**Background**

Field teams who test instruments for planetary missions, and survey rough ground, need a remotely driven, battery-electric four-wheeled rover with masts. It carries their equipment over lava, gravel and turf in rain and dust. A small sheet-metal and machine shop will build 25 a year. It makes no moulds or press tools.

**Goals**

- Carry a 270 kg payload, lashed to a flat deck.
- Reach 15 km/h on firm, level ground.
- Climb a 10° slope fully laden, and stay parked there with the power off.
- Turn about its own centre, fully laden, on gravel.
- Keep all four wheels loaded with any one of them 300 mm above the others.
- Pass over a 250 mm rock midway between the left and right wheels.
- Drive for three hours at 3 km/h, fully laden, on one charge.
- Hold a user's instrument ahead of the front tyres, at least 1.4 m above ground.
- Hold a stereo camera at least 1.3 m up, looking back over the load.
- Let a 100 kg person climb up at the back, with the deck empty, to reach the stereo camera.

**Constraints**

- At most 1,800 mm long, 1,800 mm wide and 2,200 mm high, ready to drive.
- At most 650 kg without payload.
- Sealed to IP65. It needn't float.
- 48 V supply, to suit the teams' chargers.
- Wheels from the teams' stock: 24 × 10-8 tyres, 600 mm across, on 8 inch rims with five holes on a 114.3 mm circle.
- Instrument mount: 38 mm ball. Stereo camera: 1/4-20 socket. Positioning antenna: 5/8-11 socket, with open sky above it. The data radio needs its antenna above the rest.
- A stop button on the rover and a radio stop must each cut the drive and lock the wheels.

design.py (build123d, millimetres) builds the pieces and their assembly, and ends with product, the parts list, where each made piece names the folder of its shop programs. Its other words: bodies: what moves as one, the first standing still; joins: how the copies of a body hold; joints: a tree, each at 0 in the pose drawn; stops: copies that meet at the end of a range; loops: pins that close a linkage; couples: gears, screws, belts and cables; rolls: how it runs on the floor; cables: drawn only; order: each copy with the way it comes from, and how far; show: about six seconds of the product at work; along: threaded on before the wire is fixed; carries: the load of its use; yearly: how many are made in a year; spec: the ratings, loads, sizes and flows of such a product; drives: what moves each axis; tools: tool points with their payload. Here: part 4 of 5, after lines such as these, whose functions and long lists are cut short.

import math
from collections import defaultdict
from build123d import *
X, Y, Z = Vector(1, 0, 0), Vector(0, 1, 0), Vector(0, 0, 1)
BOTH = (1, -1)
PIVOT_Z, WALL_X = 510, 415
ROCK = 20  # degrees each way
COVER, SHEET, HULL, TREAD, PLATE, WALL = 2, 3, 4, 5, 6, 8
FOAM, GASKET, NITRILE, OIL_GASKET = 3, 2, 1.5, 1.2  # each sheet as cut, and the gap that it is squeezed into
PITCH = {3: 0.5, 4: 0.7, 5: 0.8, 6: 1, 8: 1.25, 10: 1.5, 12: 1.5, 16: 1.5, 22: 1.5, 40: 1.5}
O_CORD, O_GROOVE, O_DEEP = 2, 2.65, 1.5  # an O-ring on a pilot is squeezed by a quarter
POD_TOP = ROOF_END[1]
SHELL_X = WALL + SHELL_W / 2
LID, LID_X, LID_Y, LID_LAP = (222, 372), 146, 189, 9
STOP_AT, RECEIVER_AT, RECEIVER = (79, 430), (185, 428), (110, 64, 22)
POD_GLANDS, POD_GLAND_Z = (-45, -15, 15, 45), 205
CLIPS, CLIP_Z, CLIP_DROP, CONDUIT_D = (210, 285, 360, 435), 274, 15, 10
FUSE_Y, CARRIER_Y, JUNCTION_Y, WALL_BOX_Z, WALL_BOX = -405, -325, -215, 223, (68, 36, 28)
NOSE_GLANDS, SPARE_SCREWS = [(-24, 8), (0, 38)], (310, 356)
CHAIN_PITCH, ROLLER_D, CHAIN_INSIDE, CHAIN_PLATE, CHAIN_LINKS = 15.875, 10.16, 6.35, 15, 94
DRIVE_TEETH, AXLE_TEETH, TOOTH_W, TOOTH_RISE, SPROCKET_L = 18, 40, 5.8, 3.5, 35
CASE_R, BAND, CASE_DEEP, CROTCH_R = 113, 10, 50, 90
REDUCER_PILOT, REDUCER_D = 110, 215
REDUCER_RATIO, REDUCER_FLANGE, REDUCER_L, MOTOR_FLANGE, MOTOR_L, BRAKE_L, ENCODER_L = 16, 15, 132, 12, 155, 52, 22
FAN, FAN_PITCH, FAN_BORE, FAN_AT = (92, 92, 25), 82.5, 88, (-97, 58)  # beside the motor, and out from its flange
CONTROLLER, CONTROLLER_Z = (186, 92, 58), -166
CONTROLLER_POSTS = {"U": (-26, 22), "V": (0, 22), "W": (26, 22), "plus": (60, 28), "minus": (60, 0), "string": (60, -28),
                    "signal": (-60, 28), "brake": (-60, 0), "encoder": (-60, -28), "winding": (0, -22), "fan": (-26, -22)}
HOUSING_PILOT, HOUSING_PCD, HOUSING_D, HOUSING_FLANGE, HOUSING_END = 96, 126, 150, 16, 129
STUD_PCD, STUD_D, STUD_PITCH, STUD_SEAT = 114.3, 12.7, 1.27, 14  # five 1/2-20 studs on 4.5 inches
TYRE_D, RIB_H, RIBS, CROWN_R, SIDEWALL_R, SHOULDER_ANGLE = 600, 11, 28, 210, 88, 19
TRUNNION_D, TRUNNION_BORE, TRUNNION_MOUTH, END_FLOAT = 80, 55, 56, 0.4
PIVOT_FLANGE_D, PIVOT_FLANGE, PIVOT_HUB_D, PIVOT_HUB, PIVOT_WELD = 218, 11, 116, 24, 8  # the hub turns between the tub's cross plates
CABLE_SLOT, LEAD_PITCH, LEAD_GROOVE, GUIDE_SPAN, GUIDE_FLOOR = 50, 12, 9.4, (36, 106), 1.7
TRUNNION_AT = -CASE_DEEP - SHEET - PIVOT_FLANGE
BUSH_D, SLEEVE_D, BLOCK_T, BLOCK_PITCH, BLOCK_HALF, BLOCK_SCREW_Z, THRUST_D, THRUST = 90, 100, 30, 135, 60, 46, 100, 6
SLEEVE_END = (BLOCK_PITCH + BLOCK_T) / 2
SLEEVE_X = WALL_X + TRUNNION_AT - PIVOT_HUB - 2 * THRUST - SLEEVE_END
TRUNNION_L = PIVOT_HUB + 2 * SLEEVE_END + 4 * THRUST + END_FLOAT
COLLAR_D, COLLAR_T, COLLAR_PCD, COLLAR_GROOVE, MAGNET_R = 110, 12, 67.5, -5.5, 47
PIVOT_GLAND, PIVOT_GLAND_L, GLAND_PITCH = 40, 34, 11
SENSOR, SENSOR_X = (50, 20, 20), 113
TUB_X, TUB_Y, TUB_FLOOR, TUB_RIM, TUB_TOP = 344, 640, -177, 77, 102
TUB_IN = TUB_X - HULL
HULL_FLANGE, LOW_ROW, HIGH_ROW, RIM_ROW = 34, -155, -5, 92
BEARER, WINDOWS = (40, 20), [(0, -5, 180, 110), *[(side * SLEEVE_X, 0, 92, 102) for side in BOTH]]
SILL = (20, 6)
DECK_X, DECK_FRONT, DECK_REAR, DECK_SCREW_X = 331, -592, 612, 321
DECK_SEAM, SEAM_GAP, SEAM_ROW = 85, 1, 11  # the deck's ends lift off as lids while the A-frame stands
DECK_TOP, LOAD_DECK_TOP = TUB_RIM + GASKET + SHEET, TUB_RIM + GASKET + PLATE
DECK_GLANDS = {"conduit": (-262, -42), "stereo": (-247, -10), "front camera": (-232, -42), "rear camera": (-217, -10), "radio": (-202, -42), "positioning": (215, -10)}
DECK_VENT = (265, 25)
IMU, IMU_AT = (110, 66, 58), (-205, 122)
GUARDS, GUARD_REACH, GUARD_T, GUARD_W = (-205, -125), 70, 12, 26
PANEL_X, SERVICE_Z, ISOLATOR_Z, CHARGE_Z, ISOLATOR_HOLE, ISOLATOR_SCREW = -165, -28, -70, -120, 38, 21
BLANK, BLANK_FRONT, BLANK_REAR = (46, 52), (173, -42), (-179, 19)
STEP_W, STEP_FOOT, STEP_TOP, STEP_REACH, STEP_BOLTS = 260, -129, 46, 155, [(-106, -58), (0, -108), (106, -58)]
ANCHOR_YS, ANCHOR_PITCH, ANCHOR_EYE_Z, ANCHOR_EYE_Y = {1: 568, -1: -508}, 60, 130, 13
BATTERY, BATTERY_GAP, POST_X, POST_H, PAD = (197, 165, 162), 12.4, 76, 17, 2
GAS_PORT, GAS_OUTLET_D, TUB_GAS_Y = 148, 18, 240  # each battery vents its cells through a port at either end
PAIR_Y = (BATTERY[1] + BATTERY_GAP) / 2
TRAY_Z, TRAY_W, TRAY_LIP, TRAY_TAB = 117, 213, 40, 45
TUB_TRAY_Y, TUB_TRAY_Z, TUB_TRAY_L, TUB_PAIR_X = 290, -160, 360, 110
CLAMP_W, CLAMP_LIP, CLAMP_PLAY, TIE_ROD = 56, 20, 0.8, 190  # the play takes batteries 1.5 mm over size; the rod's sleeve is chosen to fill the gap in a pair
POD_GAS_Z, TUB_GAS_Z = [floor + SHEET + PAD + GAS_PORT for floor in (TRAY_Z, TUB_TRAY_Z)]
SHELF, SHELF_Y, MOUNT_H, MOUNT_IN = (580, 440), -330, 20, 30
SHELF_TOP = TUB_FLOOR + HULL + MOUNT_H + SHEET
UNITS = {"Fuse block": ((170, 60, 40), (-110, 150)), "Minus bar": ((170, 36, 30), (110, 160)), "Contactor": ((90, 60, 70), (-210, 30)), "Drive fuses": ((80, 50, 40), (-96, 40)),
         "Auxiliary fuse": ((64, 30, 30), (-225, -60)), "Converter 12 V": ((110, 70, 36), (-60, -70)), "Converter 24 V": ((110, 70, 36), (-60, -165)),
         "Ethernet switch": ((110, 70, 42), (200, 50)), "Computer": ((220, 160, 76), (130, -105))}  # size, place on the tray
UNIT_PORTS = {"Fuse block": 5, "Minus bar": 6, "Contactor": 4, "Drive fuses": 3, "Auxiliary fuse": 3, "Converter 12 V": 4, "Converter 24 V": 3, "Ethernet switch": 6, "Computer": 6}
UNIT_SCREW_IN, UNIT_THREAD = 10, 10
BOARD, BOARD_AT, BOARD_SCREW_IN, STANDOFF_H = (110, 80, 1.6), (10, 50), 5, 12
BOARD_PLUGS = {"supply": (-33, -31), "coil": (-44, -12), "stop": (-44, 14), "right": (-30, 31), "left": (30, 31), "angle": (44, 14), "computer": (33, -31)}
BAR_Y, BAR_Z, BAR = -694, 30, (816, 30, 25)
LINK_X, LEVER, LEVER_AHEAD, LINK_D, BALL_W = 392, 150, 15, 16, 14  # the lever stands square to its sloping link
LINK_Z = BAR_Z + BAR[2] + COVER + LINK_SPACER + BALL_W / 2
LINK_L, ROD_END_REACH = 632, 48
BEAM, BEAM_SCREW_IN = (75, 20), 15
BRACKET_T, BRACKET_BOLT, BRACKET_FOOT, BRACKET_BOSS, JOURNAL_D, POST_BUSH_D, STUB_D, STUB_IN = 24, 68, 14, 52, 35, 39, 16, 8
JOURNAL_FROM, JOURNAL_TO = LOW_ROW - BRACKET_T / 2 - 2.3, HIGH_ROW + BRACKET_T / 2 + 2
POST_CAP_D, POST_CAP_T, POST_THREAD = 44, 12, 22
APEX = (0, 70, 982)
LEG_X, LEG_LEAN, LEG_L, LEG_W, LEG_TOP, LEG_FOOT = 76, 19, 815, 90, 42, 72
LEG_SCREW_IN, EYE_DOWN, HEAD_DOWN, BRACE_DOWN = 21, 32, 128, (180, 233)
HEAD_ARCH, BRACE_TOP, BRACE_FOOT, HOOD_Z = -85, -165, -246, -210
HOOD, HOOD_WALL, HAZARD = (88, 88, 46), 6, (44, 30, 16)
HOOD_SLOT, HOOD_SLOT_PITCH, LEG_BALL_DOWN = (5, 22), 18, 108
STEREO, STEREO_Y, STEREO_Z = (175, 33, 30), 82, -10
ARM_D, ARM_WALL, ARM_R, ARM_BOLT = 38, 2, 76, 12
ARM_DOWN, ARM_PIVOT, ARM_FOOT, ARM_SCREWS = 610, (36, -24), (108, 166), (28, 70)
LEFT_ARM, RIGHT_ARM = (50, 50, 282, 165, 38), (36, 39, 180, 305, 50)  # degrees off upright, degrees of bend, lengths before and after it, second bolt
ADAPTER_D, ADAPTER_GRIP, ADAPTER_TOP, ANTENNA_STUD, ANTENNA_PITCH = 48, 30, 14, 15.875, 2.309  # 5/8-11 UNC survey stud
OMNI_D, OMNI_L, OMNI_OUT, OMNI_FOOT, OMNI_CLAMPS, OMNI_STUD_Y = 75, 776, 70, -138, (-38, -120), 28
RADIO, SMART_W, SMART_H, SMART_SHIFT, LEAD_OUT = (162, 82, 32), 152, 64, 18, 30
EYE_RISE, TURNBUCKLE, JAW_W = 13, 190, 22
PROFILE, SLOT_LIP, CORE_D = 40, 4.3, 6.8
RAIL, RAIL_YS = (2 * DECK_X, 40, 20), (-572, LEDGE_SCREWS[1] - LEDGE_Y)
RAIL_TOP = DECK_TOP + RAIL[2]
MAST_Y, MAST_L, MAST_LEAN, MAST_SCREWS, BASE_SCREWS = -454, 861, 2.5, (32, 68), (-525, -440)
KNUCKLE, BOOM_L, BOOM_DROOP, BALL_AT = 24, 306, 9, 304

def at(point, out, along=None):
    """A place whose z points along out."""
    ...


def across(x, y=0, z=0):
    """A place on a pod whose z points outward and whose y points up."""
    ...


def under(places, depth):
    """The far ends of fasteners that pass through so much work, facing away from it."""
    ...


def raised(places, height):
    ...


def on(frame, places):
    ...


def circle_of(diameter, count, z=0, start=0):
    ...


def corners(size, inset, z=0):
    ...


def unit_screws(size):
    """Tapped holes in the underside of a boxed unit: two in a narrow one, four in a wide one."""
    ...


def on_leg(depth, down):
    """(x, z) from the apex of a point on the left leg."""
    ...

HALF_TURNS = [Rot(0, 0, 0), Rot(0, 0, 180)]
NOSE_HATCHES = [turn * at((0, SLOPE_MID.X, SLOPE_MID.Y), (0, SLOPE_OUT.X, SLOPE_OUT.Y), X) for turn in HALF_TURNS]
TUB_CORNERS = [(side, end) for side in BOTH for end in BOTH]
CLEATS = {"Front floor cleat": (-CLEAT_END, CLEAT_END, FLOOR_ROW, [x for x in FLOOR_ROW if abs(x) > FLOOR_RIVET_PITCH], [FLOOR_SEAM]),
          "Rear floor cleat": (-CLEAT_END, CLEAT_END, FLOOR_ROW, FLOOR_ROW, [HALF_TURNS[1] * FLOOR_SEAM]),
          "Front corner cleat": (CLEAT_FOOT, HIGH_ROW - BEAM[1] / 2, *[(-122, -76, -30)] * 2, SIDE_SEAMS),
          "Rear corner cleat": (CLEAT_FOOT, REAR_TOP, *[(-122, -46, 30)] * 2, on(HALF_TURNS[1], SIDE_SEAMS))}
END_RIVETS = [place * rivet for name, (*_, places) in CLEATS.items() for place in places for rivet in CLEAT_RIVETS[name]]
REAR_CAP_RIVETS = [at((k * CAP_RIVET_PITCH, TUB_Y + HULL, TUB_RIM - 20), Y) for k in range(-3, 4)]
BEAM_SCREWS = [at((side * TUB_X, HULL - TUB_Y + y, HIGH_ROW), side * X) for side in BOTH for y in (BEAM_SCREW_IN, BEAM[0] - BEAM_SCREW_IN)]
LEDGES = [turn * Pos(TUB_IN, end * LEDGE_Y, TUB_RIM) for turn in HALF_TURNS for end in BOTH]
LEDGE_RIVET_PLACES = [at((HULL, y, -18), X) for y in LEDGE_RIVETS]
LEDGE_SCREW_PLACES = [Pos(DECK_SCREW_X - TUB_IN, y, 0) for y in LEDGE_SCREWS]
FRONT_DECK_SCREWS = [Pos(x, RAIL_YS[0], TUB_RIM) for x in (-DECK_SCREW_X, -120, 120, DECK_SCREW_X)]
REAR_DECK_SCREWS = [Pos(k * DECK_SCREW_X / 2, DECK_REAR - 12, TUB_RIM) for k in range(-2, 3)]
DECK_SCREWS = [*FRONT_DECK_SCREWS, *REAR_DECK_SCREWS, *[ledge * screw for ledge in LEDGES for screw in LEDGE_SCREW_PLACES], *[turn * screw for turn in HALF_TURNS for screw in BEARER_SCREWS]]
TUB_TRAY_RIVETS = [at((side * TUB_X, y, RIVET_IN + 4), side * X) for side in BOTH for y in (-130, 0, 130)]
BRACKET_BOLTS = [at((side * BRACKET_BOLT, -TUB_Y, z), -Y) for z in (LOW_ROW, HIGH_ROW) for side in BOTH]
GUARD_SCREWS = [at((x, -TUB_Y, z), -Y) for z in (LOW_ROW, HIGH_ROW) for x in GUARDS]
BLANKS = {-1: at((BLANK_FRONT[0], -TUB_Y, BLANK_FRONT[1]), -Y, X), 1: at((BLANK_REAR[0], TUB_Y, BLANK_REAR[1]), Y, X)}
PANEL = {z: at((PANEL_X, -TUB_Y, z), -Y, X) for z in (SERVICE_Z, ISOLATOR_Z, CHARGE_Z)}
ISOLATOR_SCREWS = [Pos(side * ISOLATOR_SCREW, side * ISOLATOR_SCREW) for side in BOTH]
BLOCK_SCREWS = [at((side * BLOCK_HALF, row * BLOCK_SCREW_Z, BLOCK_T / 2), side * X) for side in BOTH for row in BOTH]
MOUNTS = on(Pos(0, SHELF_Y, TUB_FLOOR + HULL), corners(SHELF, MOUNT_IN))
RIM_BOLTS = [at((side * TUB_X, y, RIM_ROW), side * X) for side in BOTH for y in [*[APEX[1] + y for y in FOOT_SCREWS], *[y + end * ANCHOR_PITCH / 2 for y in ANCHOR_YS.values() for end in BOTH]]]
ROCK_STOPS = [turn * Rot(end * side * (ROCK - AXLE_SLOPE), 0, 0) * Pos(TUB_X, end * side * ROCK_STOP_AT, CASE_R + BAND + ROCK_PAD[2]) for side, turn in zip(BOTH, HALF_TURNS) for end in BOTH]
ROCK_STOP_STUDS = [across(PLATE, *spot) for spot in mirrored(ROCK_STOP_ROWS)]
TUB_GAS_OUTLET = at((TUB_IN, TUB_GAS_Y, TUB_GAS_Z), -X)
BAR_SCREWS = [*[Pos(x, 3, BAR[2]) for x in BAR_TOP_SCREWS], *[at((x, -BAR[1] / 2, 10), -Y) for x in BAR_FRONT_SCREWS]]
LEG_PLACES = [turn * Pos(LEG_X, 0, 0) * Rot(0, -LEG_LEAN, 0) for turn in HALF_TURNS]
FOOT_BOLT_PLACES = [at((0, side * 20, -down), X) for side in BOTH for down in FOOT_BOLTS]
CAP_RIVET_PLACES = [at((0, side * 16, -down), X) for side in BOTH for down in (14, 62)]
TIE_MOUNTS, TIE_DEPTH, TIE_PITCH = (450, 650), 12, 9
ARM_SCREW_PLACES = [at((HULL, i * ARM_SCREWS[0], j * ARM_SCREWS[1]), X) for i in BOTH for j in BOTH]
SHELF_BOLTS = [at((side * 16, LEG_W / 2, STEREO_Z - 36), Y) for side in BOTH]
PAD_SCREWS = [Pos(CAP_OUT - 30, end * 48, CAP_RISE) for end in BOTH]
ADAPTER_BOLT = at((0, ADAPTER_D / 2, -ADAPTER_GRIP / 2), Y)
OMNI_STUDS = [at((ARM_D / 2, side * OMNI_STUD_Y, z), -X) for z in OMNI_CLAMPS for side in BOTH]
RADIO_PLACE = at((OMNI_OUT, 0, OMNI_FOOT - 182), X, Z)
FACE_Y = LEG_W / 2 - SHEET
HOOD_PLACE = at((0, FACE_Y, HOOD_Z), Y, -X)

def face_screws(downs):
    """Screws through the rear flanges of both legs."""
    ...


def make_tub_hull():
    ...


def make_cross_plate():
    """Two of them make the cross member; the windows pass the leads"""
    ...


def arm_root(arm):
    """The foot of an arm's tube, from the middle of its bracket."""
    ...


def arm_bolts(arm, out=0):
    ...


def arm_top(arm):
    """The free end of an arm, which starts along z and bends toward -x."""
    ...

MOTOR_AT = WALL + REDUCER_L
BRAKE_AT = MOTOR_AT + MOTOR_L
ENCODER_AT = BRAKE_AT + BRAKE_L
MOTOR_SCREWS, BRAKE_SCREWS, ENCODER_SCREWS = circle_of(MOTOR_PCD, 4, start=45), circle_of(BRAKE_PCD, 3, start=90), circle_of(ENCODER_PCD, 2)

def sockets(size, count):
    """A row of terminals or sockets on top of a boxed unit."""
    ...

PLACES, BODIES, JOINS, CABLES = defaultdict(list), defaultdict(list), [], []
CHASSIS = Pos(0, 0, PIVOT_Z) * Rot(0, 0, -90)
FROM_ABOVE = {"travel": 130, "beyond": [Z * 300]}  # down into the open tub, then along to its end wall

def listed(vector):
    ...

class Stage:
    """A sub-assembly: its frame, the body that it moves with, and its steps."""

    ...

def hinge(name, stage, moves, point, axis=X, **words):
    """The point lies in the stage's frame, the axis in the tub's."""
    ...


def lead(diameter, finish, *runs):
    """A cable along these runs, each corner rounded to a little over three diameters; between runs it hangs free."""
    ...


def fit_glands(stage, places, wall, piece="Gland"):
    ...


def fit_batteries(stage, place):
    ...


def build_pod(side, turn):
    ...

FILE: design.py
def build_cross_member(tub, hull):
    """The plates are welded into the hull on a jig that stands in for the bearings; these go in cold, each as a unit, and are centred on the hull's holes."""
    webs, blocks = [], [Pos(0, 0, end * BLOCK_PITCH / 2 - BLOCK_T / 2) for end in BOTH]
    for name, turn in zip(("rear", "front"), HALF_TURNS):
        half = tub.aside(f"{name} cross plate", turn)
        webs.append(half.put("Cross plate", at((0, BLOCK_HALF, 0), Y, -X)))
        half.put("Deck bearer", way=Y, join=(webs[-1], "weld"))  # a fillet underneath, and a vee on top that is dressed flush
        tub.take(half)
    for sill in tub.put("Deck sill", HALF_TURNS):
        JOINS.extend([sill, sheet, "weld"] for sheet in (hull, *webs))  # fitted on the jig, TIG from above, watertight; the ends are dressed flush under the gasket
    for side in BOTH:
        bearing = tub.aside(f"{'left' if side > 0 else 'right'} pivot bearing", across(side * SLEEVE_X))
        sleeve = bearing.put("Pivot sleeve")
        for end, place in zip(BOTH, blocks):
            bearing.put("Pivot block", place, Z * end, join=(sleeve, "glue"))  # retaining compound, with both blocks lying on a surface plate
            bearing.put("Pivot bush", at(Z * (end * SLEEVE_END), Z * end), join=(sleeve, "press"))
        tub.take(bearing, path=[tub.way(X * (-side * SILL[0])), tub.way(Z * 300)])
    tub.put("Cap screw M10x25", [across(side * SLEEVE_X) * place * screw for side in BOTH for place in blocks for screw in raised(BLOCK_SCREWS, PLATE)])
    return webs


def build_tub(tub):
    hull = tub.clinched("Tub hull", {6: RIM_BOLTS})
    webs, plates = build_cross_member(tub, hull), {}
    JOINS.extend([web, hull, "weld"] for web in webs)  # TIG, on the outer faces
    for end, name, deck_screws in ((-1, "Front", FRONT_DECK_SCREWS), (1, "Rear", [])):
        cleats = [copy for piece, (*_, places) in CLEATS.items() if piece.startswith(name) for copy in tub.put(piece, places, Y * end)]
        plates[end] = tub.clinched(f"Tub {name.lower()}", {4: under(on(BLANKS[end], corners(BLANK, 7)), HULL), 6: under(deck_screws, HULL)}, way=Y * end)
        # Every lap of the tub is riveted wet in polyurethane sealant, against spray and for fording; in field trim the rover doesn't float.
        JOINS.extend([[plates[end], hull, "glue"], *[[angle, sheet, "glue"] for angle in cleats for sheet in (hull, plates[end])]])
        tub.put("Blanking plate", BLANKS[end], join=(plates[end], "glue"))
        tub.put("Button screw M4x10", on(BLANKS[end], corners(BLANK, 7, COVER)))
    tub.put("Rivet 5x8", END_RIVETS)
    tub.put("Isolator", PANEL[ISOLATOR_Z], Y, **FROM_ABOVE)
    tub.put("Button screw M5x12", on(PANEL[ISOLATOR_Z], ISOLATOR_SCREWS))
    for piece, z, size in (("Service socket", SERVICE_Z, 16), ("Charge socket", CHARGE_Z, 22)):
        tub.put(piece, PANEL[z])
        tub.put(f"Panel nut M{size}", under([PANEL[z]], HULL), **FROM_ABOVE)
    tub.put("Front beam", way=Y, **FROM_ABOVE)
    tub.put("Button screw M8x25", BEAM_SCREWS)
    tub.put("Rear step", Pos(0, TUB_Y, 0), Y)
    tub.put("Step backing", at((0, TUB_Y - HULL, 0), -Y, X), **FROM_ABOVE)
    tub.bolt("Hex bolt M10x30", [at((x, TUB_Y + TREAD, z), Y) for x, z in STEP_BOLTS], TREAD + HULL + PLATE, 10, **FROM_ABOVE)
    JOINS.append([tub.clinched("Tub cap", {6: under(REAR_DECK_SCREWS, HULL)}), plates[1], "glue"])
    tub.put("Rivet 5x8", REAR_CAP_RIVETS)
    floor = Pos(0, TUB_TRAY_Y, TUB_TRAY_Z)
    tub.tray = tub.clinched("Tub tray", {6: [at((side * TUB_PAIR_X, 0, 0), -Z) for side in BOTH]}, floor)
    tub.put("Rivet 5x7", on(floor, TUB_TRAY_RIVETS))
    for place in LEDGES:
        JOINS.append([tub.clinched("Deck ledge", {6: under(LEDGE_SCREW_PLACES, SHEET)}, place), hull, "glue"])
        tub.put("Rivet 5x7", on(place, LEDGE_RIVET_PLACES))
    for piece, window in zip(("Long edge guard", "Short edge guard", "Short edge guard"), WINDOWS):
        tub.put(piece, at((window[0], -BLOCK_HALF, window[1]), -Y, X), join=(webs[1], "clamp"), in_place="threaded")  # a strip pushed onto the edge all round
    tub.pads = []
    for k, place in enumerate(ROCK_STOPS):
        stop = tub.aside(f"rock stop {k + 1}", place)
        angle = stop.put("Rock stop")
        stop.put("Stop stud", under(ROCK_STOP_STUDS, 0), X, 40, join=(angle, "press"))
        tub.pads.append(stop.put("Rock pad", way=-Z, travel=20, join=(angle, "glue")))
        tub.take(stop, Plane(place).x_dir, 60)
        JOINS.append([angle, hull, "glue"])  # sealant
        tub.put("Lock nut M8", under(on(place, ROCK_STOP_STUDS), PLATE + HULL), beyond=[Z * 300])
    tub.put("Gas outlet", TUB_GAS_OUTLET, beyond=[Z * 300])
    tub.put("Panel nut M12", under([TUB_GAS_OUTLET], HULL))
    tub.put("Leg foot", on(Pos(APEX), HALF_TURNS))
    tub.anchors = tub.put("Stay anchor", [across(side * (TUB_IN - HULL / 2), ANCHOR_YS[end], RIM_ROW) for side, end in TUB_CORNERS], Z)
    tub.put("Button screw M6x12", under(RIM_BOLTS, 2 * HULL), travel=80, beyond=[Z * 300])
    tub.put("Switch guard", [at((x, -TUB_Y, (LOW_ROW + HIGH_ROW) / 2), X, Z) for x in GUARDS], -Y)
    tub.put("Button screw M6x20", under(GUARD_SCREWS[:2], 2 * HULL), **FROM_ABOVE)
    tub.put("Cap screw M6x90", under(GUARD_SCREWS[2:], HULL + BEAM[0]), **FROM_ABOVE)


def build_differential(tub):
    pivot = tub.aside("differential pivot", Pos(0, BAR_Y, 0), "differential")
    post = pivot.put("Differential post")
    pivot.put("Differential bar", Pos(0, 0, BAR_Z), join=(post, "weld"))  # a fillet all round the post's head
    for name, z, way in (("upper", HIGH_ROW, Z), ("lower", LOW_ROW, -Z)):
        bracket = pivot.aside(f"{name} post bracket", Pos(0, 0, z), "tub")
        eye = bracket.put("Post bracket")
        bracket.put("Post bush", at(way * (BRACKET_T / 2), way), join=(eye, "press"))
        pivot.take(bracket, -Z, 220)
    pivot.put("Post cap", at((0, 0, JOURNAL_FROM), -Z))
    pivot.put("Button screw M8x30", at((0, 0, JOURNAL_FROM - POST_CAP_T), -Z))
    pivot.put("Bar guard", Pos(0, 0, BAR_Z))
    pivot.put("Button screw M6x12", on(Pos(0, 0, BAR_Z), raised(BAR_SCREWS, COVER)))
    tub.take(pivot, -Y, 100)
    tub.bolt("Cap screw M8x35", raised(BRACKET_BOLTS[:2], BRACKET_FOOT), BRACKET_FOOT + 2 * HULL, 8, **FROM_ABOVE)
    tub.put("Cap screw M8x35", raised(BRACKET_BOLTS[2:], BRACKET_FOOT))
    tub.put("Spacer sleeve", [Pos(side * LINK_X, BAR_Y, BAR_Z + BAR[2] + COVER) for side in BOTH], -Y, body="differential")
    tub.put("Button screw M10x50", [Pos(side * LINK_X, BAR_Y, LINK_Z + BALL_W / 2) for side in BOTH], body="differential")
    hinge("differential", tub, "differential", (0, BAR_Y, (LOW_ROW + HIGH_ROW) / 2), Z, range=[-7.6, 7.6])


def build_electronics(tub):
    tub.put("Tray mount", MOUNTS, travel=300)
    tub.put("Button screw M6x12", under(MOUNTS, HULL))
    shelf = tub.aside("electronics", Pos(0, SHELF_Y, SHELF_TOP - SHEET))
    tray = shelf.put("Electronics tray")
    feet = on(Pos(BOARD_AT), corners(BOARD, BOARD_SCREW_IN))
    shelf.put("Standoff", feet, -Z, join=(tray, "press"))
    shelf.put("Controller board", Pos(*BOARD_AT, STANDOFF_H))
    shelf.put("Cap screw M3x8", raised(feet, STANDOFF_H + BOARD[2]))
    for piece, (size, spot) in UNITS.items():
        shelf.put(piece, Pos(*spot, SHEET), travel=100)
        shelf.put("Button screw M5x12", on(Pos(spot), unit_screws(size)))
    tub.take(shelf)
    tub.put("Button screw M6x12", raised(MOUNTS, MOUNT_H + SHEET))
    for side in BOTH:
        fit_batteries(tub, Pos(side * TUB_PAIR_X, TUB_TRAY_Y, TUB_TRAY_Z + SHEET))
    tub.put("Deck gasket", Pos(0, 0, TUB_RIM))
    tub.put("Spacer ring", DECK_SCREWS, travel=10, beyond=[Y * 1400])
    centre, rear = [tub.aside(f"{name} deck", Pos(0, 0, DECK_TOP - SHEET)) for name in ("centre", "rear")]
    centre.put("Centre deck")
    fit_glands(centre, [Pos(*spot, SHEET) for spot in DECK_GLANDS.values()], SHEET)
    centre.put("Vent", Pos(*DECK_VENT, SHEET))
    centre.put("Panel nut M12", at(DECK_VENT, -Z))
    rear.put("Rear deck")
    rear.put("Inertial unit", Pos(*IMU_AT, PLATE))
    rear.put("Button screw M5x14", on(Pos(IMU_AT), unit_screws(IMU)))
    for deck in (centre, rear):
        tub.take(deck, path=[tub.way(Z * 20), tub.way(Y * 900)])
    tub.put("Front deck", Pos(0, 0, DECK_TOP - SHEET), travel=300)
    tub.put("Button screw M6x16", raised([screw for screw in DECK_SCREWS if screw.position.Y < DECK_SEAM and round(screw.position.Y) not in RAIL_YS], DECK_TOP - TUB_RIM))
    tub.put("Button screw M6x18", raised([screw for screw in DECK_SCREWS if screw.position.Y > DECK_SEAM], LOAD_DECK_TOP - TUB_RIM))


def build_arm(frame, leg, side, sizes):
    arm = frame.aside(f"{side} antenna arm", leg * Pos(0, 0, -ARM_DOWN))
    bracket = arm.aside(f"{side} arm bracket")
    foot = bracket.put("Arm foot")
    bracket.put("Arm cheek", [Pos(0, end * (ARM_D + HULL) / 2) for end in BOTH], X, join=(foot, "weld"))  # one fillet outside each cheek
    frame.take(bracket, Plane(leg).x_dir, 60)
    frame.bolt("Button screw M6x16", on(leg * Pos(0, 0, -ARM_DOWN), ARM_SCREW_PLACES), HULL + SHEET, 6)
    root = arm_root(sizes)
    tube = arm.put(f"{side.title()} arm", root)
    arm.put("Arm plug", root, -Plane(root).z_dir, 80, join=(tube, "glue"))  # epoxy, with the holes in line
    top = root * arm_top(sizes)
    if side == "left":
        adapter = arm.put("Antenna adapter", top)
        arm.put("Cable strap", top, join=(adapter, "tie"), in_place="tied")
        arm.bolt("Cap screw M6x55", [top * ADAPTER_BOLT], ADAPTER_D, 6)
        arm.step([arm.copy(piece, top * Pos(0, 0, ADAPTER_TOP)) for piece in ("Positioning antenna", "Positioning radome")], Plane(top).z_dir, 60)
    else:
        arm.put("Tube plug", top, join=(tube, "press"))
        radio = arm.aside("radio", top)
        radio.put("Radio antenna")
        radio.put("Radio", RADIO_PLACE)
        radio.put("Button screw M5x30", on(RADIO_PLACE, raised(unit_screws(RADIO), 22)))
        radio.put("Clamp stud", raised(OMNI_STUDS, 108))
        arm.take(radio, Plane(top).x_dir, 150)
        arm.put("Pole clamp", [top * Pos(0, 0, z) for z in OMNI_CLAMPS], -Plane(top).x_dir, 100)
        arm.put("Lock nut M6", on(top, raised(OMNI_STUDS, ARM_D + 9)), travel=80)
    frame.take(arm, Plane(leg).x_dir, 100)
    frame.bolt("Cap screw M6x55", on(leg * Pos(0, 0, -ARM_DOWN) * root, arm_bolts(sizes, HULL)), ARM_D + 2 * HULL, 6)
    return arm.aside(f"{side} arm top", top)

def build_a_frame(tub):
    frame = tub.aside("A-frame", Pos(APEX))
    left_leg = frame.put("Frame leg", LEG_PLACES[0])
    for name, turn in zip(("rear", "front"), HALF_TURNS):
        frame.put("Head plate", turn, -X, 150)
        brace = frame.aside(f"{name} brace", turn)
        brace.put("Cross brace")
        brace.put("Camera hood", HOOD_PLACE)
        brace.put("Hazard camera", HOOD_PLACE * Pos(0, 0, HULL))
        brace.put("Button screw M5x16", on(HOOD_PLACE, raised(unit_screws(HAZARD), SHEET)))
        frame.take(brace, -X, 150)
        if name == "rear":
            frame.put("Camera shelf", way=Y)
            frame.bolt("Button screw M6x16", SHELF_BOLTS, 2 * SHEET, 6)
    right_leg = frame.put("Frame leg", LEG_PLACES[1], -X, 150)
    for turn, leg in zip(HALF_TURNS, LEG_PLACES):
        frame.bolt("Eye bolt", on(turn, face_screws([EYE_DOWN])), 2 * SHEET, 6, 35, [Z * -800])
        frame.bolt("Button screw M6x16", on(turn, face_screws([HEAD_DOWN, *BRACE_DOWN])), 2 * SHEET, 6, 35, [Z * -800])
    for turn, leg in zip(HALF_TURNS, LEG_PLACES):
        frame.put("Leg cap", turn, Plane(leg).z_dir, 100)
        frame.put("Black rivet 5x7", on(leg, CAP_RIVET_PLACES))
        frame.bolt("Button screw M6x16", on(turn, PAD_SCREWS), HULL, 6, 14)
    frame.put("Tie mount", [LEG_PLACES[1] * at((-SHEET, 0, -down), -X, Y) for down in TIE_MOUNTS], join=(right_leg, "glue"))
    frame.put("Leg ball", LEG_PLACES[0] * across(0, 0, -LEG_BALL_DOWN), join=(left_leg, "glue"))
    frame.put("Stereo camera", Pos(0, STEREO_Y, STEREO_Z))
    frame.put("Camera screw", at((0, STEREO_Y, STEREO_Z - SHEET), -Z))
    frame.tops = [build_arm(frame, *arm) for arm in zip(LEG_PLACES, ("left", "right"), (LEFT_ARM, RIGHT_ARM))]
    tub.take(frame)
    nuts = [Pos(APEX) * leg * nut for leg in LEG_PLACES for nut in FOOT_BOLT_PLACES]
    tub.put("Button screw M6x16", under(nuts, SHEET + HULL), travel=100, beyond=[Y * 900])
    tub.put("Lock nut M6", nuts, travel=20, beyond=[Y * 900])
    return frame


def build_stays(tub):
    for anchor, (side, end) in zip(tub.anchors, TUB_CORNERS):
        low = Vector(side * (TUB_IN - HULL / 2), ANCHOR_YS[end] + ANCHOR_EYE_Y, ANCHOR_EYE_Z)
        high = Vector(APEX) + Vector(side * on_leg(LEG_SCREW_IN, EYE_DOWN)[0], end * (LEG_W / 2 + EYE_RISE + 5), on_leg(LEG_SCREW_IN, EYE_DOWN)[1])
        way = (high - low).normalized()
        jaw = at(low + way * 0.4, way, X - way * way.X)
        tub.put("Turnbuckle", jaw)
        tub.put("Button screw M6x30", jaw * across(JAW_W / 2), travel=32, join=(anchor, "linked"))  # a clevis pin, kept against its eye by the stay's pull
        tub.put("Lock nut M6", under([jaw * across(JAW_W / 2)], JAW_W), travel=12)
        lead(3, "stainless steel", tub.via(low + way * (TURNBUCKLE + 10), high))  # wire rope with a swaged thimble in each eye


def build_front_mast(tub):
    mast = tub.aside("front mast")
    foot = Pos(0, MAST_Y, RAIL_TOP + PROFILE + 1) * Rot(MAST_LEAN, 0, 0)
    mast.put("Base rail", at((0, RAIL_YS[0] - RAIL[1] / 2, RAIL_TOP + PROFILE / 2), Y, X))
    base_screws = [at((side * PROFILE / 2, y, RAIL_TOP + PROFILE / 2), X * side, Z) for y in BASE_SCREWS for side in BOTH]
    post_screws = [foot * at((side * PROFILE / 2, 0, up), X * side, Y) for up in MAST_SCREWS[::-1] for side in BOTH]
    rail_screws = [at((0, y, RAIL_TOP), -Z, X) for y in RAIL_YS]
    for place in base_screws + rail_screws:
        mast.put("Slot nut", place * Pos(0, 0, -SLOT_LIP), Y, 250)
    for piece, y in zip(("Front rail", "Rear rail"), RAIL_YS):
        mast.put(piece, Pos(0, y, DECK_TOP), -Z)
    mast.put("Sunk screw M8x30", raised(rail_screws, RAIL[2]))
    for x, way in ((PROFILE / 2, X), (-PROFILE / 2 - PLATE, -X)):
        mast.put("Mast gusset", across(x, MAST_Y, foot.position.Z), way)
    mast.put("Button screw M8x16", raised(base_screws, PLATE))
    post = mast.aside("mast post")
    post.put("Mast post", foot)
    for place in post_screws:
        post.put("Slot nut", place * Pos(0, 0, -SLOT_LIP), -Plane(foot).z_dir, 100)
    mast.take(post, Z, 120)
    mast.put("Clamp lever", raised(post_screws[:1], PLATE))
    mast.put("Button screw M8x16", raised(post_screws[1:], PLATE))
    knuckle = foot * Pos(0, 0, MAST_L + KNUCKLE)
    boom = knuckle * Rot(90 + BOOM_DROOP - MAST_LEAN, 0, 0)
    pair = mast.step([mast.copy("Knuckle fork", knuckle), mast.copy("Knuckle tongue", boom, "boom")], Plane(foot).z_dir, 60)
    mast.put("Mast boom", boom * Pos(0, 0, KNUCKLE + 6), body="boom")
    ball = boom * at((0, PROFILE / 2, BALL_AT), Y, X)
    mast.put("Slot nut", ball * Pos(0, 0, -SLOT_LIP), Plane(boom).z_dir, body="boom")
    mast.put("Mounting ball", ball, body="boom")
    hinge("boom tilt", mast, "boom", knuckle.position, range=[-205, 12], holds_by=pair)
    tub.take(mast, Z, 500)
    tub.put("Button screw M6x35", raised([screw for screw in DECK_SCREWS if round(screw.position.Y) in RAIL_YS], RAIL_TOP - TUB_RIM))


rover = Stage("rover", CHASSIS, "tub")
build_tub(rover)
pods = {}
for hand, half_turn in zip(("left", "right"), HALF_TURNS):
    hinge(f"{hand} pod rock", rover, f"{hand} pod", (half_turn * Pos(SLEEVE_X, 0)).position, range=[-ROCK, ROCK])
    pods[hand] = build_pod(hand, half_turn)
    rover.take(pods[hand], Plane(half_turn).x_dir)
    collar = half_turn * at((WALL_X + TRUNNION_AT - TRUNNION_L, 0, 0), -X, Y)
    rover.put("Thrust washer", collar * Pos(0, 0, -THRUST), travel=20, body=f"{hand} pod")
    cap = rover.aside(f"{hand} pivot collar", collar, f"{hand} pod")
    ring = cap.put("Pivot collar")
    cap.put("Collar O-ring", Pos(0, 0, COLLAR_GROOVE + O_GROOVE / 2), -Z)
    cap.put("Pivot gland", Pos(0, 0, COLLAR_T))
    if hand == "left":
        cap.put("Magnet", Pos(MAGNET_R, 0, COLLAR_T - 3), join=(ring, "glue"))
    rover.take(cap, path=[rover.way(Plane(collar).z_dir * 20), rover.way(Z * 200)])
    rover.put("Cap screw M6x25", on(collar, circle_of(COLLAR_PCD, 6, COLLAR_T, 30)), body=f"{hand} pod")
SENSOR_PLACE = at((SENSOR_X, BLOCK_HALF, 0), -Y, Z)
rover.put("Angle sensor", SENSOR_PLACE, Z, 150)
rover.put("Button screw M5x12", on(SENSOR_PLACE, raised(unit_screws(SENSOR), PLATE)))
build_differential(rover)
build_electronics(rover)
a_frame = build_a_frame(rover)
build_front_mast(rover)
build_stays(rover)


# ---------------------------------------------------------------- Wiring

MAIN, POWER, TRUNK, HOSE, SIGNAL, THIN = 15, 9, 8, 6, 5, 4  # 70 mm2, 25 mm2, screened four-core, gas hose, data and sensor leads, 2.5 mm2
PLUS, MINUS, PHASE, DATA, SLEEVE, CLEAR_HOSE = "red rubber", "black rubber", "orange rubber", "grey rubber", "black plastic", "white plastic"
POD_POST_Z, TUB_POST_Z = [floor + SHEET + PAD + BATTERY[2] + POST_H - 5 for floor in (TRAY_Z, TUB_TRAY_Z)]
RISER_X, LANE_X = TRUNNION_AT + (PIVOT_FLANGE + GUIDE_FLOOR) / 2, 46
GLAND_MOUTH = TRUNNION_AT - TRUNNION_L - COLLAR_T - PIVOT_GLAND_L


def port(name, index, level):
    """Two points: at this level over a terminal on the electronics tray, and on it."""
    size, (x, y) = UNITS[name]
    top = Vector(x, SHELF_Y + y, SHELF_TOP) + sockets(size, UNIT_PORTS[name])[index]
    return [(top.X, top.Y, level), top]


def plug(name, level):
    x, y, _ = Vector(BOARD_AT) + Vector(BOARD_PLUGS[name]) + Y * SHELF_Y
    return [(x, y, level), (x, y, SHELF_TOP - SHEET + STANDOFF_H + BOARD[2])]


def drive_port(name, x):
    """Two points: at this x before a terminal of the motor controller, and on it."""
    y, z = CONTROLLER_POSTS[name]
    return [(x, y, CONTROLLER_Z + z), (WALL + CONTROLLER[2], y, CONTROLLER_Z + z)]


def strap(stage, start, end):
    way = (Vector(end) - Vector(start)).normalized() * 8
    lead(POWER, MINUS, stage.via(Vector(start) + way, Vector(end) - way))


def wire_pod(tub, pod, hand, side):
    inner, outer, near, far = LID_X - POST_X, LID_X + POST_X, LID_Y - PAIR_Y, LID_Y + PAIR_Y
    box_x, box_foot, box_top = WALL + WALL_BOX[2] / 2, WALL_BOX_Z - WALL_BOX[1] / 2, WALL_BOX_Z + WALL_BOX[1] / 2
    fuse_x = box_x + WALL
    for x, start, end in ((outer, -far, -near), (inner, -near, near), (outer, near, far)):
        strap(pod, (x, start, POD_POST_Z), (x, end, POD_POST_Z))
    lead(POWER, PLUS, pod.via((inner - 8, -far - 5, POD_POST_Z), (fuse_x, -325, POD_POST_Z), (fuse_x, FUSE_Y + 20, POD_POST_Z), (fuse_x, FUSE_Y + 20, box_top)))
    lead(POWER, MINUS, pod.via((inner - 8, far - 5, POD_POST_Z), (24, 230, POD_POST_Z), (24, 215, 95), (70, 160, 20), (140, 116, -110), *drive_port("string", 140)))
    lead(SIGNAL, DATA, pod.via((box_x, JUNCTION_Y, box_foot), (box_x, JUNCTION_Y, 90), (60, -150, 20), (100, -100, -80), *drive_port("signal", 100)))
    for phase in "UVW":
        y = CONTROLLER_POSTS[phase][0]
        lead(POWER, PHASE, pod.via((MOTOR_AT + 85, y, -88), (MOTOR_AT + 45, y, -88), *drive_port(phase, 105)))
    lead(THIN, DATA, pod.via((MOTOR_AT + 105, 0, -100), *drive_port("winding", MOTOR_AT + 105)))
    lead(SIGNAL, DATA, pod.via((BRAKE_AT + 22, -50, -50), (BRAKE_AT + 22, -64, -64), (200, -64, -64), (170, -75, -120), *drive_port("brake", 120)))
    lead(SIGNAL, DATA, pod.via((ENCODER_AT + 12, -28, -7), (ENCODER_AT + 12, -80, -20), (200, -84, -20), (160, -95, -130), *drive_port("encoder", 120)))
    fan_x, fan_y = MOTOR_AT + MOTOR_FLANGE + FAN_AT[1], FAN_AT[0] - FAN[2] / 2
    lead(THIN, DATA, pod.via((fan_x, fan_y, -FAN[1] / 2), (fan_x, fan_y, -150), *drive_port("fan", 160)))
    for end in BOTH:
        for x, y in ((WALL + 17, near), (WALL + 7, far)):
            lead(HOSE, CLEAR_HOSE, pod.via(*[(*spot, POD_GAS_Z) for spot in ((LID_X - BATTERY[0] / 2, end * y), (x, end * y), (x, end * GAS_OUTLET_D / 2))]))
    # Four leads leave by the glands and lie still in the guide and the trunnion as far as the collar's gland; they flex in free air inside the tub.
    left = side > 0
    ways = [(POWER, PLUS, [(fuse_x, FUSE_Y + 20, box_foot), (fuse_x, FUSE_Y + 20, 172), (32, -200, 172)], 38, port("Fuse block", 3 + left, -20 - 12 * left)),
            (TRUNK, DATA, [(box_x, JUNCTION_Y + WALL_BOX[0] / 2, WALL_BOX_Z), (box_x, -130, WALL_BOX_Z), (36, -65, 238)], 36, plug(hand, -4)),
            (POWER, PLUS, [*drive_port("plus", 110)[::-1], (110, 105, -70), (60, 125, 40), (24, 60, 125)], 42, port("Drive fuses", 1 + left, 2 + 10 * left)),
            (POWER, MINUS, [*drive_port("minus", 125)[::-1], (125, 112, -100), (60, 142, 42), (24, 80, 130)], 42, port("Minus bar", 2 * left, -50 + 30 * left))]
    for k, (y, (diameter, finish, inside, turn_x, terminal)) in enumerate(zip(POD_GLANDS, ways)):
        row, hole_y, hole_z = (k - 1.5) * LEAD_PITCH, math.copysign(GLAND_PITCH / 2, y), GLAND_PITCH / 2 * (1 if k in (1, 2) else -1)
        lane = side * LANE_X - hole_y
        riser = [(turn_x, y, POD_GLAND_Z), (RISER_X, y, POD_GLAND_Z), (RISER_X, row, 116), (RISER_X, row, hole_z)]
        lead(diameter, finish, pod.via(*inside, *riser, (RISER_X - 50, row, hole_z), (RISER_X - 180, hole_y, hole_z), (GLAND_MOUTH, hole_y, hole_z)),
             tub.via((lane, -BLOCK_HALF, hole_z), (lane, -76, hole_z), (lane, -126, terminal[0][2]), *terminal))


def wire_stop(tub, pod):
    """Radio stop and button in series; the loop reaches the tub in a conduit along the inner wall."""
    lead(SIGNAL, DATA, pod.via((*RECEIVER_AT, POD_TOP), (*RECEIVER_AT, POD_TOP - 36), (STOP_AT[0] + 11, STOP_AT[1], POD_TOP - 36)))
    gland = Pos(SHELL_X, 0) * NOSE_HATCHES[0] * Pos(NOSE_GLANDS[0])
    x, z, (deck_x, deck_y) = -CONDUIT_D / 2 - 1.5, CLIP_Z - CLIP_DROP, DECK_GLANDS["conduit"]
    lead(CONDUIT_D, SLEEVE, pod.via((*STOP_AT, POD_TOP - 45), (*STOP_AT, 195), *[(gland * Pos(0, 0, out)).position for out in (-75, 64)], (-9, 540, 308), (x, 470, z), (x, CLIPS[0] - 10, z)),
         tub.via((deck_x, deck_y, DECK_TOP + 28), (deck_x, deck_y, 28), (deck_x, -130, 28), (-200, -240, -5), *plug("stop", -55)))


def wire_tub(tub):
    inner, outer, front, rear = TUB_PAIR_X - POST_X, TUB_PAIR_X + POST_X, TUB_TRAY_Y - PAIR_Y, TUB_TRAY_Y + PAIR_Y
    for start, end in (((-outer, front), (-outer, rear)), ((-inner, rear), (inner, rear)), ((outer, rear), (outer, front))):
        strap(tub, (*start, TUB_POST_Z), (*end, TUB_POST_Z))
    for finish, x, terminal in ((PLUS, -inner, port("Fuse block", 2, 23)), (MINUS, inner, port("Minus bar", 3, 28))):
        lead(POWER, finish, tub.via((x, front - 8, TUB_POST_Z), (x, 40, TUB_POST_Z), (x, -95, terminal[0][2]), *terminal))
    for x, terminal in ((PANEL_X + 12, port("Fuse block", 0, -60)), (PANEL_X - 12, port("Contactor", 0, -26))):
        lead(MAIN, PLUS, tub.via((x, HULL + 48 - TUB_Y, ISOLATOR_Z), (x, -530, ISOLATOR_Z), (x, -450, terminal[0][2]), *terminal))
    lead(MAIN, PLUS, tub.via(*port("Contactor", 1, -30)[::-1], *port("Drive fuses", 0, -30)))
    lead(SIGNAL, DATA, tub.via(*port("Contactor", 3, -44)[::-1], (-170, -350, -44), (-60, -350, -44), *plug("coil", -44)))
    for y, way in ((front, -1), (rear, 1)):  # the right batteries vent through the left ones; spare ports are plugged
        lead(HOSE, CLEAR_HOSE, tub.via(*[(side * (TUB_PAIR_X - BATTERY[0] / 2), y, TUB_GAS_Z) for side in BOTH]))
        lead(HOSE, CLEAR_HOSE, tub.via(*[(*spot, TUB_GAS_Z) for spot in ((TUB_PAIR_X + BATTERY[0] / 2, y), (TUB_IN - 17, y), (TUB_IN - 17, TUB_GAS_Y + way * GAS_OUTLET_D / 2))]))
    for finish, x, terminal in ((PLUS, PANEL_X - 4, port("Fuse block", 1, -70)), (MINUS, PANEL_X + 4, port("Minus bar", 1, -74))):
        lead(SIGNAL, finish, tub.via((x, 30 - TUB_Y, CHARGE_Z), (x, -570, CHARGE_Z), (x + 54, -480, -70), *terminal))
    lead(SIGNAL, DATA, tub.via((PANEL_X, 24 - TUB_Y, SERVICE_Z), (PANEL_X, -540, SERVICE_Z), *port("Ethernet switch", 2, -10)))
    lead(THIN, PLUS, tub.via(*port("Contactor", 2, -58)[::-1], *port("Auxiliary fuse", 0, -58)))
    for k, converter in enumerate(("Converter 12 V", "Converter 24 V")):
        lead(THIN, PLUS, tub.via(*port("Auxiliary fuse", 2 - k, -92)[::-1], *port(converter, 0, -92)))
        lead(THIN, MINUS, tub.via(*port("Minus bar", 4 + k, -56)[::-1], *port(converter, 1, -56)))
    for start, end in ((port("Converter 12 V", 3, -44), port("Computer", 0, -44)), (port("Converter 12 V", 2, -86), plug("supply", -86)),
                       (port("Converter 24 V", 2, -36), port("Ethernet switch", 0, -36)), (port("Computer", 5, -44), port("Ethernet switch", 1, -44)),
                       (port("Computer", 1, -28), plug("computer", -28))):
        lead(SIGNAL, DATA, tub.via(*start[::-1], *end))
    lead(THIN, DATA, tub.via((SENSOR_X - SENSOR[1] / 2, BLOCK_HALF - 12, -18), (20, BLOCK_HALF - 12, -36), (20, -100, -36), (58, -130, -80), (58, -230, -90), *plug("angle", -90)))
    lead(SIGNAL, DATA, tub.via((*IMU_AT, LOAD_DECK_TOP), (*IMU_AT, 40), (-70, 100, 40), (-70, -80, 40), (110, -100, 46), (160, -150, 12), *port("Computer", 3, 12)))


def wire_masts(tub, frame):
    def in_leg(down, y, depth=TIE_DEPTH):
        x, z = on_leg(depth, down)
        return Vector(APEX) + Vector(-x, y, z)

    def down_leg(y):
        return [in_leg(TIE_MOUNTS[0] - 50, y), in_leg(TIE_MOUNTS[1] + 30, y), in_leg(LEG_L, y, 60)]

    def through_deck(gland, name, index, level):
        x, y = DECK_GLANDS[gland]
        return [(x, y, DECK_TOP + 46), (x, y, 66 + y / 2), (x, 115 - abs(x), 24), *port(name, index, level)]

    def from_arm(top, *points):
        return [(CHASSIS.inverse() * top.frame * Pos(point)).position for point in points]

    head = in_leg(-16, 0, 20)
    lead(SIGNAL, SLEEVE, tub.via(head + Y * (STEREO_Y - STEREO[1] / 2), head, *down_leg(0), *through_deck("stereo", "Computer", 2, 34)))
    for name, end, index in (("front camera", -1, 4), ("rear camera", 1, 5)):
        foot = Vector(APEX) + Vector(0, end * (FACE_Y + HULL + HAZARD[2] / 2), HOOD_Z - HAZARD[1] / 2)
        lead(SIGNAL, DATA, tub.via(foot, foot - Z * 85, in_leg(320, end * TIE_PITCH, 70), *down_leg(end * TIE_PITCH), *through_deck(name, "Ethernet switch", index, 46 + 5 * end)))
    left_top, right_top = frame.tops
    socket = (RADIO_PLACE * Pos(-RADIO[0] / 2, 0, RADIO[2] / 2)).position
    lead(SIGNAL, SLEEVE, tub.via(*from_arm(right_top, socket, socket - Z * 32), in_leg(ARM_DOWN, -64, -30), *through_deck("radio", "Ethernet switch", 3, 66)))
    lead(SIGNAL, SLEEVE, right_top.via(socket + Z * RADIO[0], (socket.X, 0, OMNI_FOOT)))
    beside = -ARM_D / 2 - SIGNAL
    along_arm = from_arm(left_top, (-LEAD_OUT, 0, ADAPTER_TOP), (-LEAD_OUT, 0, -45), (beside, beside, -80), (0, beside, -LEFT_ARM[3]))
    lead(SIGNAL, PLUS, tub.via(*along_arm, (400, APEX[1] + beside, 470), (320, APEX[1] - 64, 410), *through_deck("positioning", "Computer", 4, -10)))


for hand, sign in zip(pods, BOTH):
    wire_pod(rover, pods[hand], hand, sign)
wire_stop(rover, pods["right"])
wire_tub(rover)
wire_masts(rover, a_frame)

# ---------------------------------------------------------------- The product

WHITE, BLACK, ORANGE, DARK = "#ecebe6 paint", "#1b1c1e paint", "#e8481c paint", "#2c2d30 paint"
SHEET_ALLOY, BAR_ALLOY, STEEL, TOUGH_STEEL = "aluminium 5052-H32", "aluminium 6061-T6", "structural steel S355", "alloy steel 42CrMo4"
MADE = [(SHEET_ALLOY, WHITE, ["Outer wall", "Left roof", "Right roof", "Keel", "Side cover", "Side hatch", "Nose hatch", "Gland hatch", "Battery lid", "Plugged lid", "Front deck", "Centre deck", "Rear deck"]),
        (SHEET_ALLOY, DARK, ["Inner wall", "Case band", "Frame leg", "Leg cap", "Head plate", "Cross brace", "Camera shelf", "Stay anchor"]),
        (SHEET_ALLOY, BLACK, ["Case cover", "Chain hatch", "Wheel arch", "Switch guard", "Mast gusset", "Bar guard", "Drum"]),
        (SHEET_ALLOY, ORANGE, ["Tub hull", "Cross plate", "Tub front", "Tub rear", "Tub cap", "Blanking plate"]),
        (SHEET_ALLOY, "aluminium", ["Pod tray", "Tub tray", "Electronics tray", "Deck ledge", "Fuse carrier", "Step backing"]),
        ("stainless steel 304", "stainless steel", ["Battery clamp"]),
        (BAR_ALLOY, "black anodised", ["Axle housing", "Post bracket", "Front rail", "Rear rail"]),
        (BAR_ALLOY, "aluminium", ["Post cap", "Arm plug", "Front beam", "Pivot block", "Pivot sleeve"]),
        (BAR_ALLOY, ORANGE, ["Deck bearer", "Deck sill"]),
        (BAR_ALLOY, WHITE, ["Antenna adapter"]),
        ("aluminium 6063-T6", "black anodised", ["Mast post", "Mast boom", "Base rail"]),
        ("aluminium 6063-T6", "aluminium", list(CLEATS)),
        (STEEL, "zinc steel", ["Wheel hub", "Pivot pillar", "Pivot collar", "Spacer sleeve", "Link plate"]),
        ("steel DC01", "zinc steel", ["Fan bracket"]),
        (STEEL, "blackened steel", ["Idler arm"]),
        (STEEL, "nickel", ["Trunnion", "Pivot flange"]),
        (STEEL, BLACK, ["Differential post", "Differential bar", "Link rod", "Rear step"]),
        (STEEL, DARK, ["Leg foot", "Rock stop"]),
        (STEEL, "#d6d5cd paint", ["Left arm", "Right arm", "Arm foot", "Arm cheek"]),
        (TOUGH_STEEL, "blackened steel", ["Drive sprocket", "Axle sprocket", "Idler sprocket", "Idler pin", "Idler stub"]),
        (TOUGH_STEEL, "zinc steel", ["Axle shaft"]),
        ("acetal (POM)", "white plastic", ["Thrust washer"]),
        ("foam", "#b9b9b6 rubber", ["Side gasket", "Side hatch gasket", "Nose gasket", "Lid gasket", "Deck gasket"]),  # closed-cell EPDM
        ("rubber EPDM", "black rubber", ["Battery pad", "Rock pad"]),
        ("rubber NBR", "black rubber", ["Chain hatch gasket"]),
        ("ASA", "#c9cdd0 plastic", ["Camera hood"]),
        ("PVC", "grey plastic", ["Lead guide"]),
        ("FR4", "green", ["Controller board"])]


def threads(places, size, depth, male=False, pitch=None):
    return [{"male": male, "d": size, "pitch": pitch or PITCH[size], "from": listed(place.position), "to": listed((place * Pos(0, 0, -depth)).position)} for place in places]


def unit(name, finish, material, grams, *thread_lists, **words):
    return {"bought": name, "finish": finish, "material": material, "grams": grams, **({"threads": sum(thread_lists, [])} if thread_lists else {}), **words}


def boxed(name, finish, grams, size, screw=5):
    return unit(name, finish, "PC" if finish.endswith("plastic") else "aluminium", grams, threads(unit_screws(size), screw, UNIT_THREAD))


def stud(size, length, pitch=None, start=0):
    return threads([Pos(0, 0, start)], size, length, True, pitch)


def nut(name, size, high, grams, pitch=None):
    return unit(name, "zinc steel", "steel", grams, threads([Pos(0, 0, high)], size, high, pitch=pitch))


# Every screw that has no lock nut goes in with medium threadlocker, which also seals its thread.
HIGH_TENSILE = ("M5x16", "M8", "M10")  # zinc-plated 10.9; the rest are A2-70
STANDARDS = {"Button screw": "ISO7380", "Cap screw": "ISO4762", "Sunk screw": "ISO10642", "Hex bolt": "ISO4017",
             "Lock nut": "ISO7040", "Thin nut": "ISO4035", "Washer": "ISO7089", "Clinch nut": "CLINCH", "Rivet": "RIVET", "Black rivet": "RIVET"}
PAINTED_HEADS = {"Rivet 5x6": WHITE, "Rivet 3x4": WHITE, "Rivet 5x7": ORANGE, "Rivet 5x8": ORANGE, "Black rivet 5x7": DARK}
REDUCER = "planetary reducer 16:1, size 142, 450 N m, with splined shaft"
MOTOR = "brushless motor 48 V 3.6 kW, 5600 rpm at most, 30 N m peak, with winding sensor"
BRAKE = "spring-applied brake 20 N m, 48 V 30 W, with hand release"
ENCODER = "hollow-shaft encoder 1024 pulses, 5 V"
BEARING, IDLER_BEARING, ROD_END = "tapered roller bearing 30208", "deep groove ball bearing 6007", "rod end M10 male, ISO 12240-4"
LATCH, PIANO_HINGE = "quarter-turn cam latch, sealed, with detent", "piano hinge, cranked, 340 long"
SMART, PIVOT_JOINT = "satellite positioning smart antenna 12 V 4 W", "pivot joint for 40 mm profile with clamping lever"
BOUGHT = {
    "Tyre": unit("amphibious paddle tyre 24 x 10-8", "#2a2928 rubber", "rubber NR", 11000),
    "Rim": unit("steel rim 8 inch, five holes on 114.3, with valve and centre cap", BLACK, "steel", 4400),
    "Wheel stud": unit("knurled wheel stud 1/2-20", "zinc steel", "steel", 48, stud(STUD_D, 23, STUD_PITCH, 34)),
    "Wheel nut": unit("wheel nut 1/2-20 with 60 degree cone", "zinc steel", "steel", 26, threads([Pos(0, 0, 15)], STUD_D, 17.5, pitch=STUD_PITCH)),
    "Bearing cup": unit(BEARING, "steel", "bearing steel", 150),
    "Bearing cone": unit(BEARING, "steel", "bearing steel", 275),
    "Idler bearing": unit(IDLER_BEARING, "steel", "bearing steel", 105),
    "Idler inner ring": unit(IDLER_BEARING, "steel", "bearing steel", 50),
    "Bearing nut": nut("self-locking bearing nut GUK M40 x 1.5", 40, 11, 100),
    "Shaft seal": unit("double-lip shaft seal 50 x 80 x 10", "black rubber", "rubber NBR", 45),
    "V-ring": unit("V-ring seal type L, size 120, for shafts of 115 to 125 mm", "black rubber", "rubber NBR", 16),
    **{f"{place} O-ring": {"bought": f"ORING {bore - 2 * O_DEEP:g}x{O_CORD}", "material": "rubber NBR"}
       for place, bore in (("Housing", HOUSING_PILOT), ("Reducer", REDUCER_PILOT), ("Collar", TRUNNION_MOUTH))},
    "Pivot bush": unit("flanged self-lubricating bronze bearing 80 x 90 x 30", "bronze", "bronze", 420),  # its E7 bore closes to H7 in the sleeve, as drawn
    "Post bush": unit("flanged plain bearing 35 x 39 x 22", "bronze", "bronze", 58),
    "Circlip 35": unit("circlip DIN 471 35 x 1.5", "blackened steel", "spring steel", 5, flexible=True),
    "Chain": unit(f"roller chain 520, 35 kN, {CHAIN_LINKS} links with a connecting link", "blackened steel", "steel", 1400),
    "Oil plug": unit("taper socket plug DIN 906 M16 x 1.5", "zinc steel", "steel", 13, stud(16, BAND)),
    "Breather": unit("gear case breather M16 x 1.5 with membrane, IP67", "blackened steel", "steel", 30, stud(16, BAND)),
    "Sealing nut": nut("sealing lock nut M10 with moulded seal", 10, 9, 12),
    "Reducer": unit(REDUCER, "#3c4650 paint", "steel", 14500, threads(raised(MOTOR_SCREWS, REDUCER_L), 10, 18)),
    "Reducer output": unit(REDUCER, "steel", "steel", 4800),
    "Reducer input": unit(REDUCER, "steel", "steel", 400),
    "Motor": unit(MOTOR, BLACK, "steel", 12500, threads(raised(BRAKE_SCREWS, MOTOR_L), 6, 14)),
    "Motor rotor": unit(MOTOR, "steel", "steel", 4500),
    "Brake": unit(BRAKE, "zinc steel", "steel", 4200, threads(raised(ENCODER_SCREWS, BRAKE_L), 4, 10)),
    "Brake disc": unit(BRAKE, "steel", "steel", 500),
    "Encoder": unit(ENCODER, "aluminium", "aluminium", 150),
    "Encoder hub": unit(ENCODER, "steel", "steel", 25),
    "Motor controller": unit("regenerative motor controller 48 V 250 A with isolated, terminated CAN, brake and fan outputs and soft start, IP65", "aluminium", "aluminium", 1700),
    "Fan": unit("fan 92 x 25, 48 V 7 W", "black plastic", "PBT-GF30", 130),
    "Battery": unit("sealed lead-acid battery 12 V 45 Ah with central degassing", "#3a3d42 plastic", "ABS", 14500),
    "Gas outlet": unit("gas vent M12 x 1.5 with flame arrester, membrane and four hose ports", "black plastic", "PP", 10, stud(12, WALL)),
    "Rod sleeve": unit("spacer tube 12 x 3, 158 long", "grey plastic", "PVC", 19),
    "Tie rod": {"bought": f"ROD M6x{TIE_ROD}"},
    "Clamp stud": {"bought": "ROD M6x120"},
    "Standoff": {"bought": f"STANDOFF M3x{STANDOFF_H}"},
    "Magnet": {"bought": "MAGNET 6x3"},
    "Gland": {"bought": "GLAND M16", "finish": "black plastic"},
    "Pivot gland": unit("cable gland M40 x 1.5 with split four-hole insert, IP68", "black plastic", "PA6", 55, stud(PIVOT_GLAND, 10)),
    "Blanking plug": unit("blanking plug M16 x 1.5 with seal", "black plastic", "PA6", 5, stud(16, 8)),
    "Cable strap": unit("hook-and-loop cable strap, 12 wide", "black plastic", "PA6", 3, flexible=True),
    "Panel nut M12": nut("panel nut M12 x 1.5", 12, 4, 3),
    "Panel nut M16": nut("panel nut M16 x 1.5", 16, 4, 5),
    "Panel nut M22": nut("panel nut M22 x 1.5", 22, 4, 8),
    "Slot nut": unit("T-slot nut M8 for an 8 mm slot", "zinc steel", "steel", 11, threads([Pos()], 8, 6)),
    "Eye bolt": unit("eye bolt M6", "stainless steel", "stainless steel", 16, stud(6, 16)),
    "Camera screw": unit("socket cap screw 1/4-20 x 3/8", "stainless steel", "stainless steel", 5, stud(6.35, 9.5, 1.27)),
    "Turnbuckle": unit("turnbuckle M6, jaw and eye", "stainless steel", "stainless steel", 85),
    "Rod end": unit(ROD_END, "zinc steel", "steel", 50, threads([at((ROD_END_REACH, 0, 0), X)], 10, 29, True)),
    "Rod end ball": unit(ROD_END, "steel", "bearing steel", 16),
    "Rod end spacer": unit("hardened spacer washer 10.2 x 16 x 6", "zinc steel", "steel", 5.6),
    "Cover screw": unit("stepped button head screw M4 x 6, step 6.5 x 4", WHITE, "stainless steel", 2.5, stud(4, 6, start=-COVER - GASKET)),
    "Spacer ring": unit("spacer washer 6.4 x 12 x 2", "stainless steel", "stainless steel", 1.3),
    "Hatch stud": {"bought": "STUD M5x10"},
    "Stop stud": {"bought": "STUD M8x20"},
    "Long edge guard": unit("clip-on edge guard for 6 mm sheet, 630 long", "black rubber", "rubber EPDM", 22),
    "Short edge guard": unit("clip-on edge guard for 6 mm sheet, 370 long", "black rubber", "rubber EPDM", 13),
    "Tie mount": unit("adhesive cable tie mount 28 x 28 with its tie", "black plastic", "PA6", 4),
    "Tray mount": unit("rubber mount 25 x 20, M6 both ends", "black rubber", "rubber NR", 25, threads([at((0, 0, 0), -Z), Pos(0, 0, MOUNT_H)], 6, 9.6)),
    "Hinge leaf": unit(PIANO_HINGE, "stainless steel", "stainless steel", 70),
    "Hinge flap": unit(PIANO_HINGE, "stainless steel", "stainless steel", 85),
    "Latch": unit(LATCH, "#55565a paint", "zinc", 30, stud(16, 7)),
    "Latch cam": unit(LATCH, "zinc steel", "steel", 18),
    "Vent": unit("membrane vent M12 x 1.5, IP67", "black plastic", "PA6", 8, stud(12, 10)),
    "Conduit clip": unit("P-clip 10 mm", "black plastic", "PA6", 2),
    "Stop button": unit("emergency stop button, latching, two NC contacts, IP67", "#c8202a plastic", "PA6", 60, stud(22, 14)),
    "Isolator": unit("battery isolator switch 48 V 300 A, IP67", "#c8202a plastic", "PA6", 240, threads(raised(ISOLATOR_SCREWS, -HULL), 5, UNIT_THREAD)),
    "Charge socket": unit("charge socket 48 V 30 A with cap, IP67", "#1f3f8f plastic", "PA6", 40, stud(22, 14)),
    "Service socket": unit("Ethernet service socket with cap, IP67", "black plastic", "PA6", 20, stud(16, 12)),
    "Radio stop": boxed("radio stop receiver 12 V 1 W, two safety relays, with base seal", "black plastic", 220, RECEIVER),
    "String fuse": boxed("fuse holder with 100 A 58 V fuse", "black plastic", 90, WALL_BOX, 6),
    "Junction box": boxed("signal junction box, three sockets", "grey plastic", 70, WALL_BOX, 6),
    "Angle sensor": boxed("absolute Hall angle sensor 5 V", "black plastic", 30, SENSOR),
    "Inertial unit": boxed("inertial measurement unit 5 V 2 W, with base seal", "#8b9094 paint", 600, IMU),
    "Fuse block": boxed("fuse block 58 V: 225 A main, three 100 A string, 30 A charge", "#8a1c1c plastic", 700, UNITS["Fuse block"][0]),
    "Drive fuses": boxed("fuse holder with two 125 A 58 V fuses", "#8a1c1c plastic", 200, UNITS["Drive fuses"][0]),
    "Auxiliary fuse": boxed("fuse holder with 15 A 58 V fuse", "black plastic", 60, UNITS["Auxiliary fuse"][0]),
    "Minus bar": boxed("insulated bus bar 300 A", "black plastic", 450, UNITS["Minus bar"][0]),
    "Contactor": boxed("sealed main contactor 48 V 300 A, coil 12 V 6 W", "black plastic", 600, UNITS["Contactor"][0]),
    "Converter 12 V": boxed("isolated converter 48 V to 12 V 150 W, fused", "aluminium", 500, UNITS["Converter 12 V"][0]),
    "Converter 24 V": boxed("isolated converter 48 V to 24 V 100 W, fused", "aluminium", 500, UNITS["Converter 24 V"][0]),
    "Ethernet switch": boxed("PoE Ethernet switch 24 V 5 W", "#23406e paint", 400, UNITS["Ethernet switch"][0]),
    "Computer": boxed("rugged fanless computer 12 V 60 W", DARK, 3600, UNITS["Computer"][0]),

    "Radio": boxed("outdoor data radio, PoE 24 V 8 W", "#e9e8e2 plastic", 500, RADIO),
    "Hazard camera": boxed("hazard camera, PoE 24 V 2 W", "#c9cdd0 plastic", 45, HAZARD),
    "Stereo camera": unit("stereo camera, 120 mm base, USB 5 V 2 W", "aluminium", "aluminium", 160, threads([at((0, 0, 0), -Z)], 6.35, 8, pitch=1.27)),
    "Positioning antenna": unit(SMART, "#34383d plastic", "aluminium", 900, threads([at((0, 0, 0), -Z)], ANTENNA_STUD, 22, pitch=ANTENNA_PITCH)),
    "Positioning radome": unit(SMART, "#ecebe6 plastic", "ASA", 150),
    "Radio antenna": unit("omnidirectional antenna with pole mount", "#d9d8d2 plastic", "ASA", 2100, threads(OMNI_STUDS, 6, 14)),
    "Tube plug": unit("ribbed plug for 38 x 2 tube", "#d9d8d2 plastic", "LDPE", 6),
    "Pole clamp": unit("pole clamp saddle for 38 mm tube", "zinc steel", "aluminium", 90),
    "Knuckle fork": unit(PIVOT_JOINT, "aluminium", "zinc", 190, stud(8, 20, start=-KNUCKLE)),
    "Knuckle tongue": unit(PIVOT_JOINT, "aluminium", "zinc", 150, stud(8, 20, start=KNUCKLE + 26)),
    "Clamp lever": unit("clamping lever M8 x 16", "aluminium", "zinc", 90, stud(8, 16)),
    "Mounting ball": unit("mounting ball 38 mm with M8 stud", "black plastic", "aluminium", 80, stud(8, 10)),
    "Leg ball": unit("mounting ball 25 mm with adhesive base", "black plastic", "PA6", 30),
}


PAYLOAD, SHOW_RUN = 270, 1000  # kg, mm
PAYLOAD_AT = rover.point(0, (DECK_SEAM + DECK_REAR) / 2, LOAD_DECK_TOP)


def driven(distance):
    """Where both drives stand when the rover has gone so far."""
    return {f"{hand} drive": round(math.degrees(2 * distance / TYRE_D) * AXLE_TEETH / DRIVE_TEETH) for hand in pods}


def copies(piece, shape):
    return [place * shape for place in PLACES[piece]]


if __name__ == "__main__":
    assembly = Compound(children=[
        *copies("Tub hull", make_tub_hull()),  # Tub hull
        *copies("Cross plate", make_cross_plate()),  # Cross plate
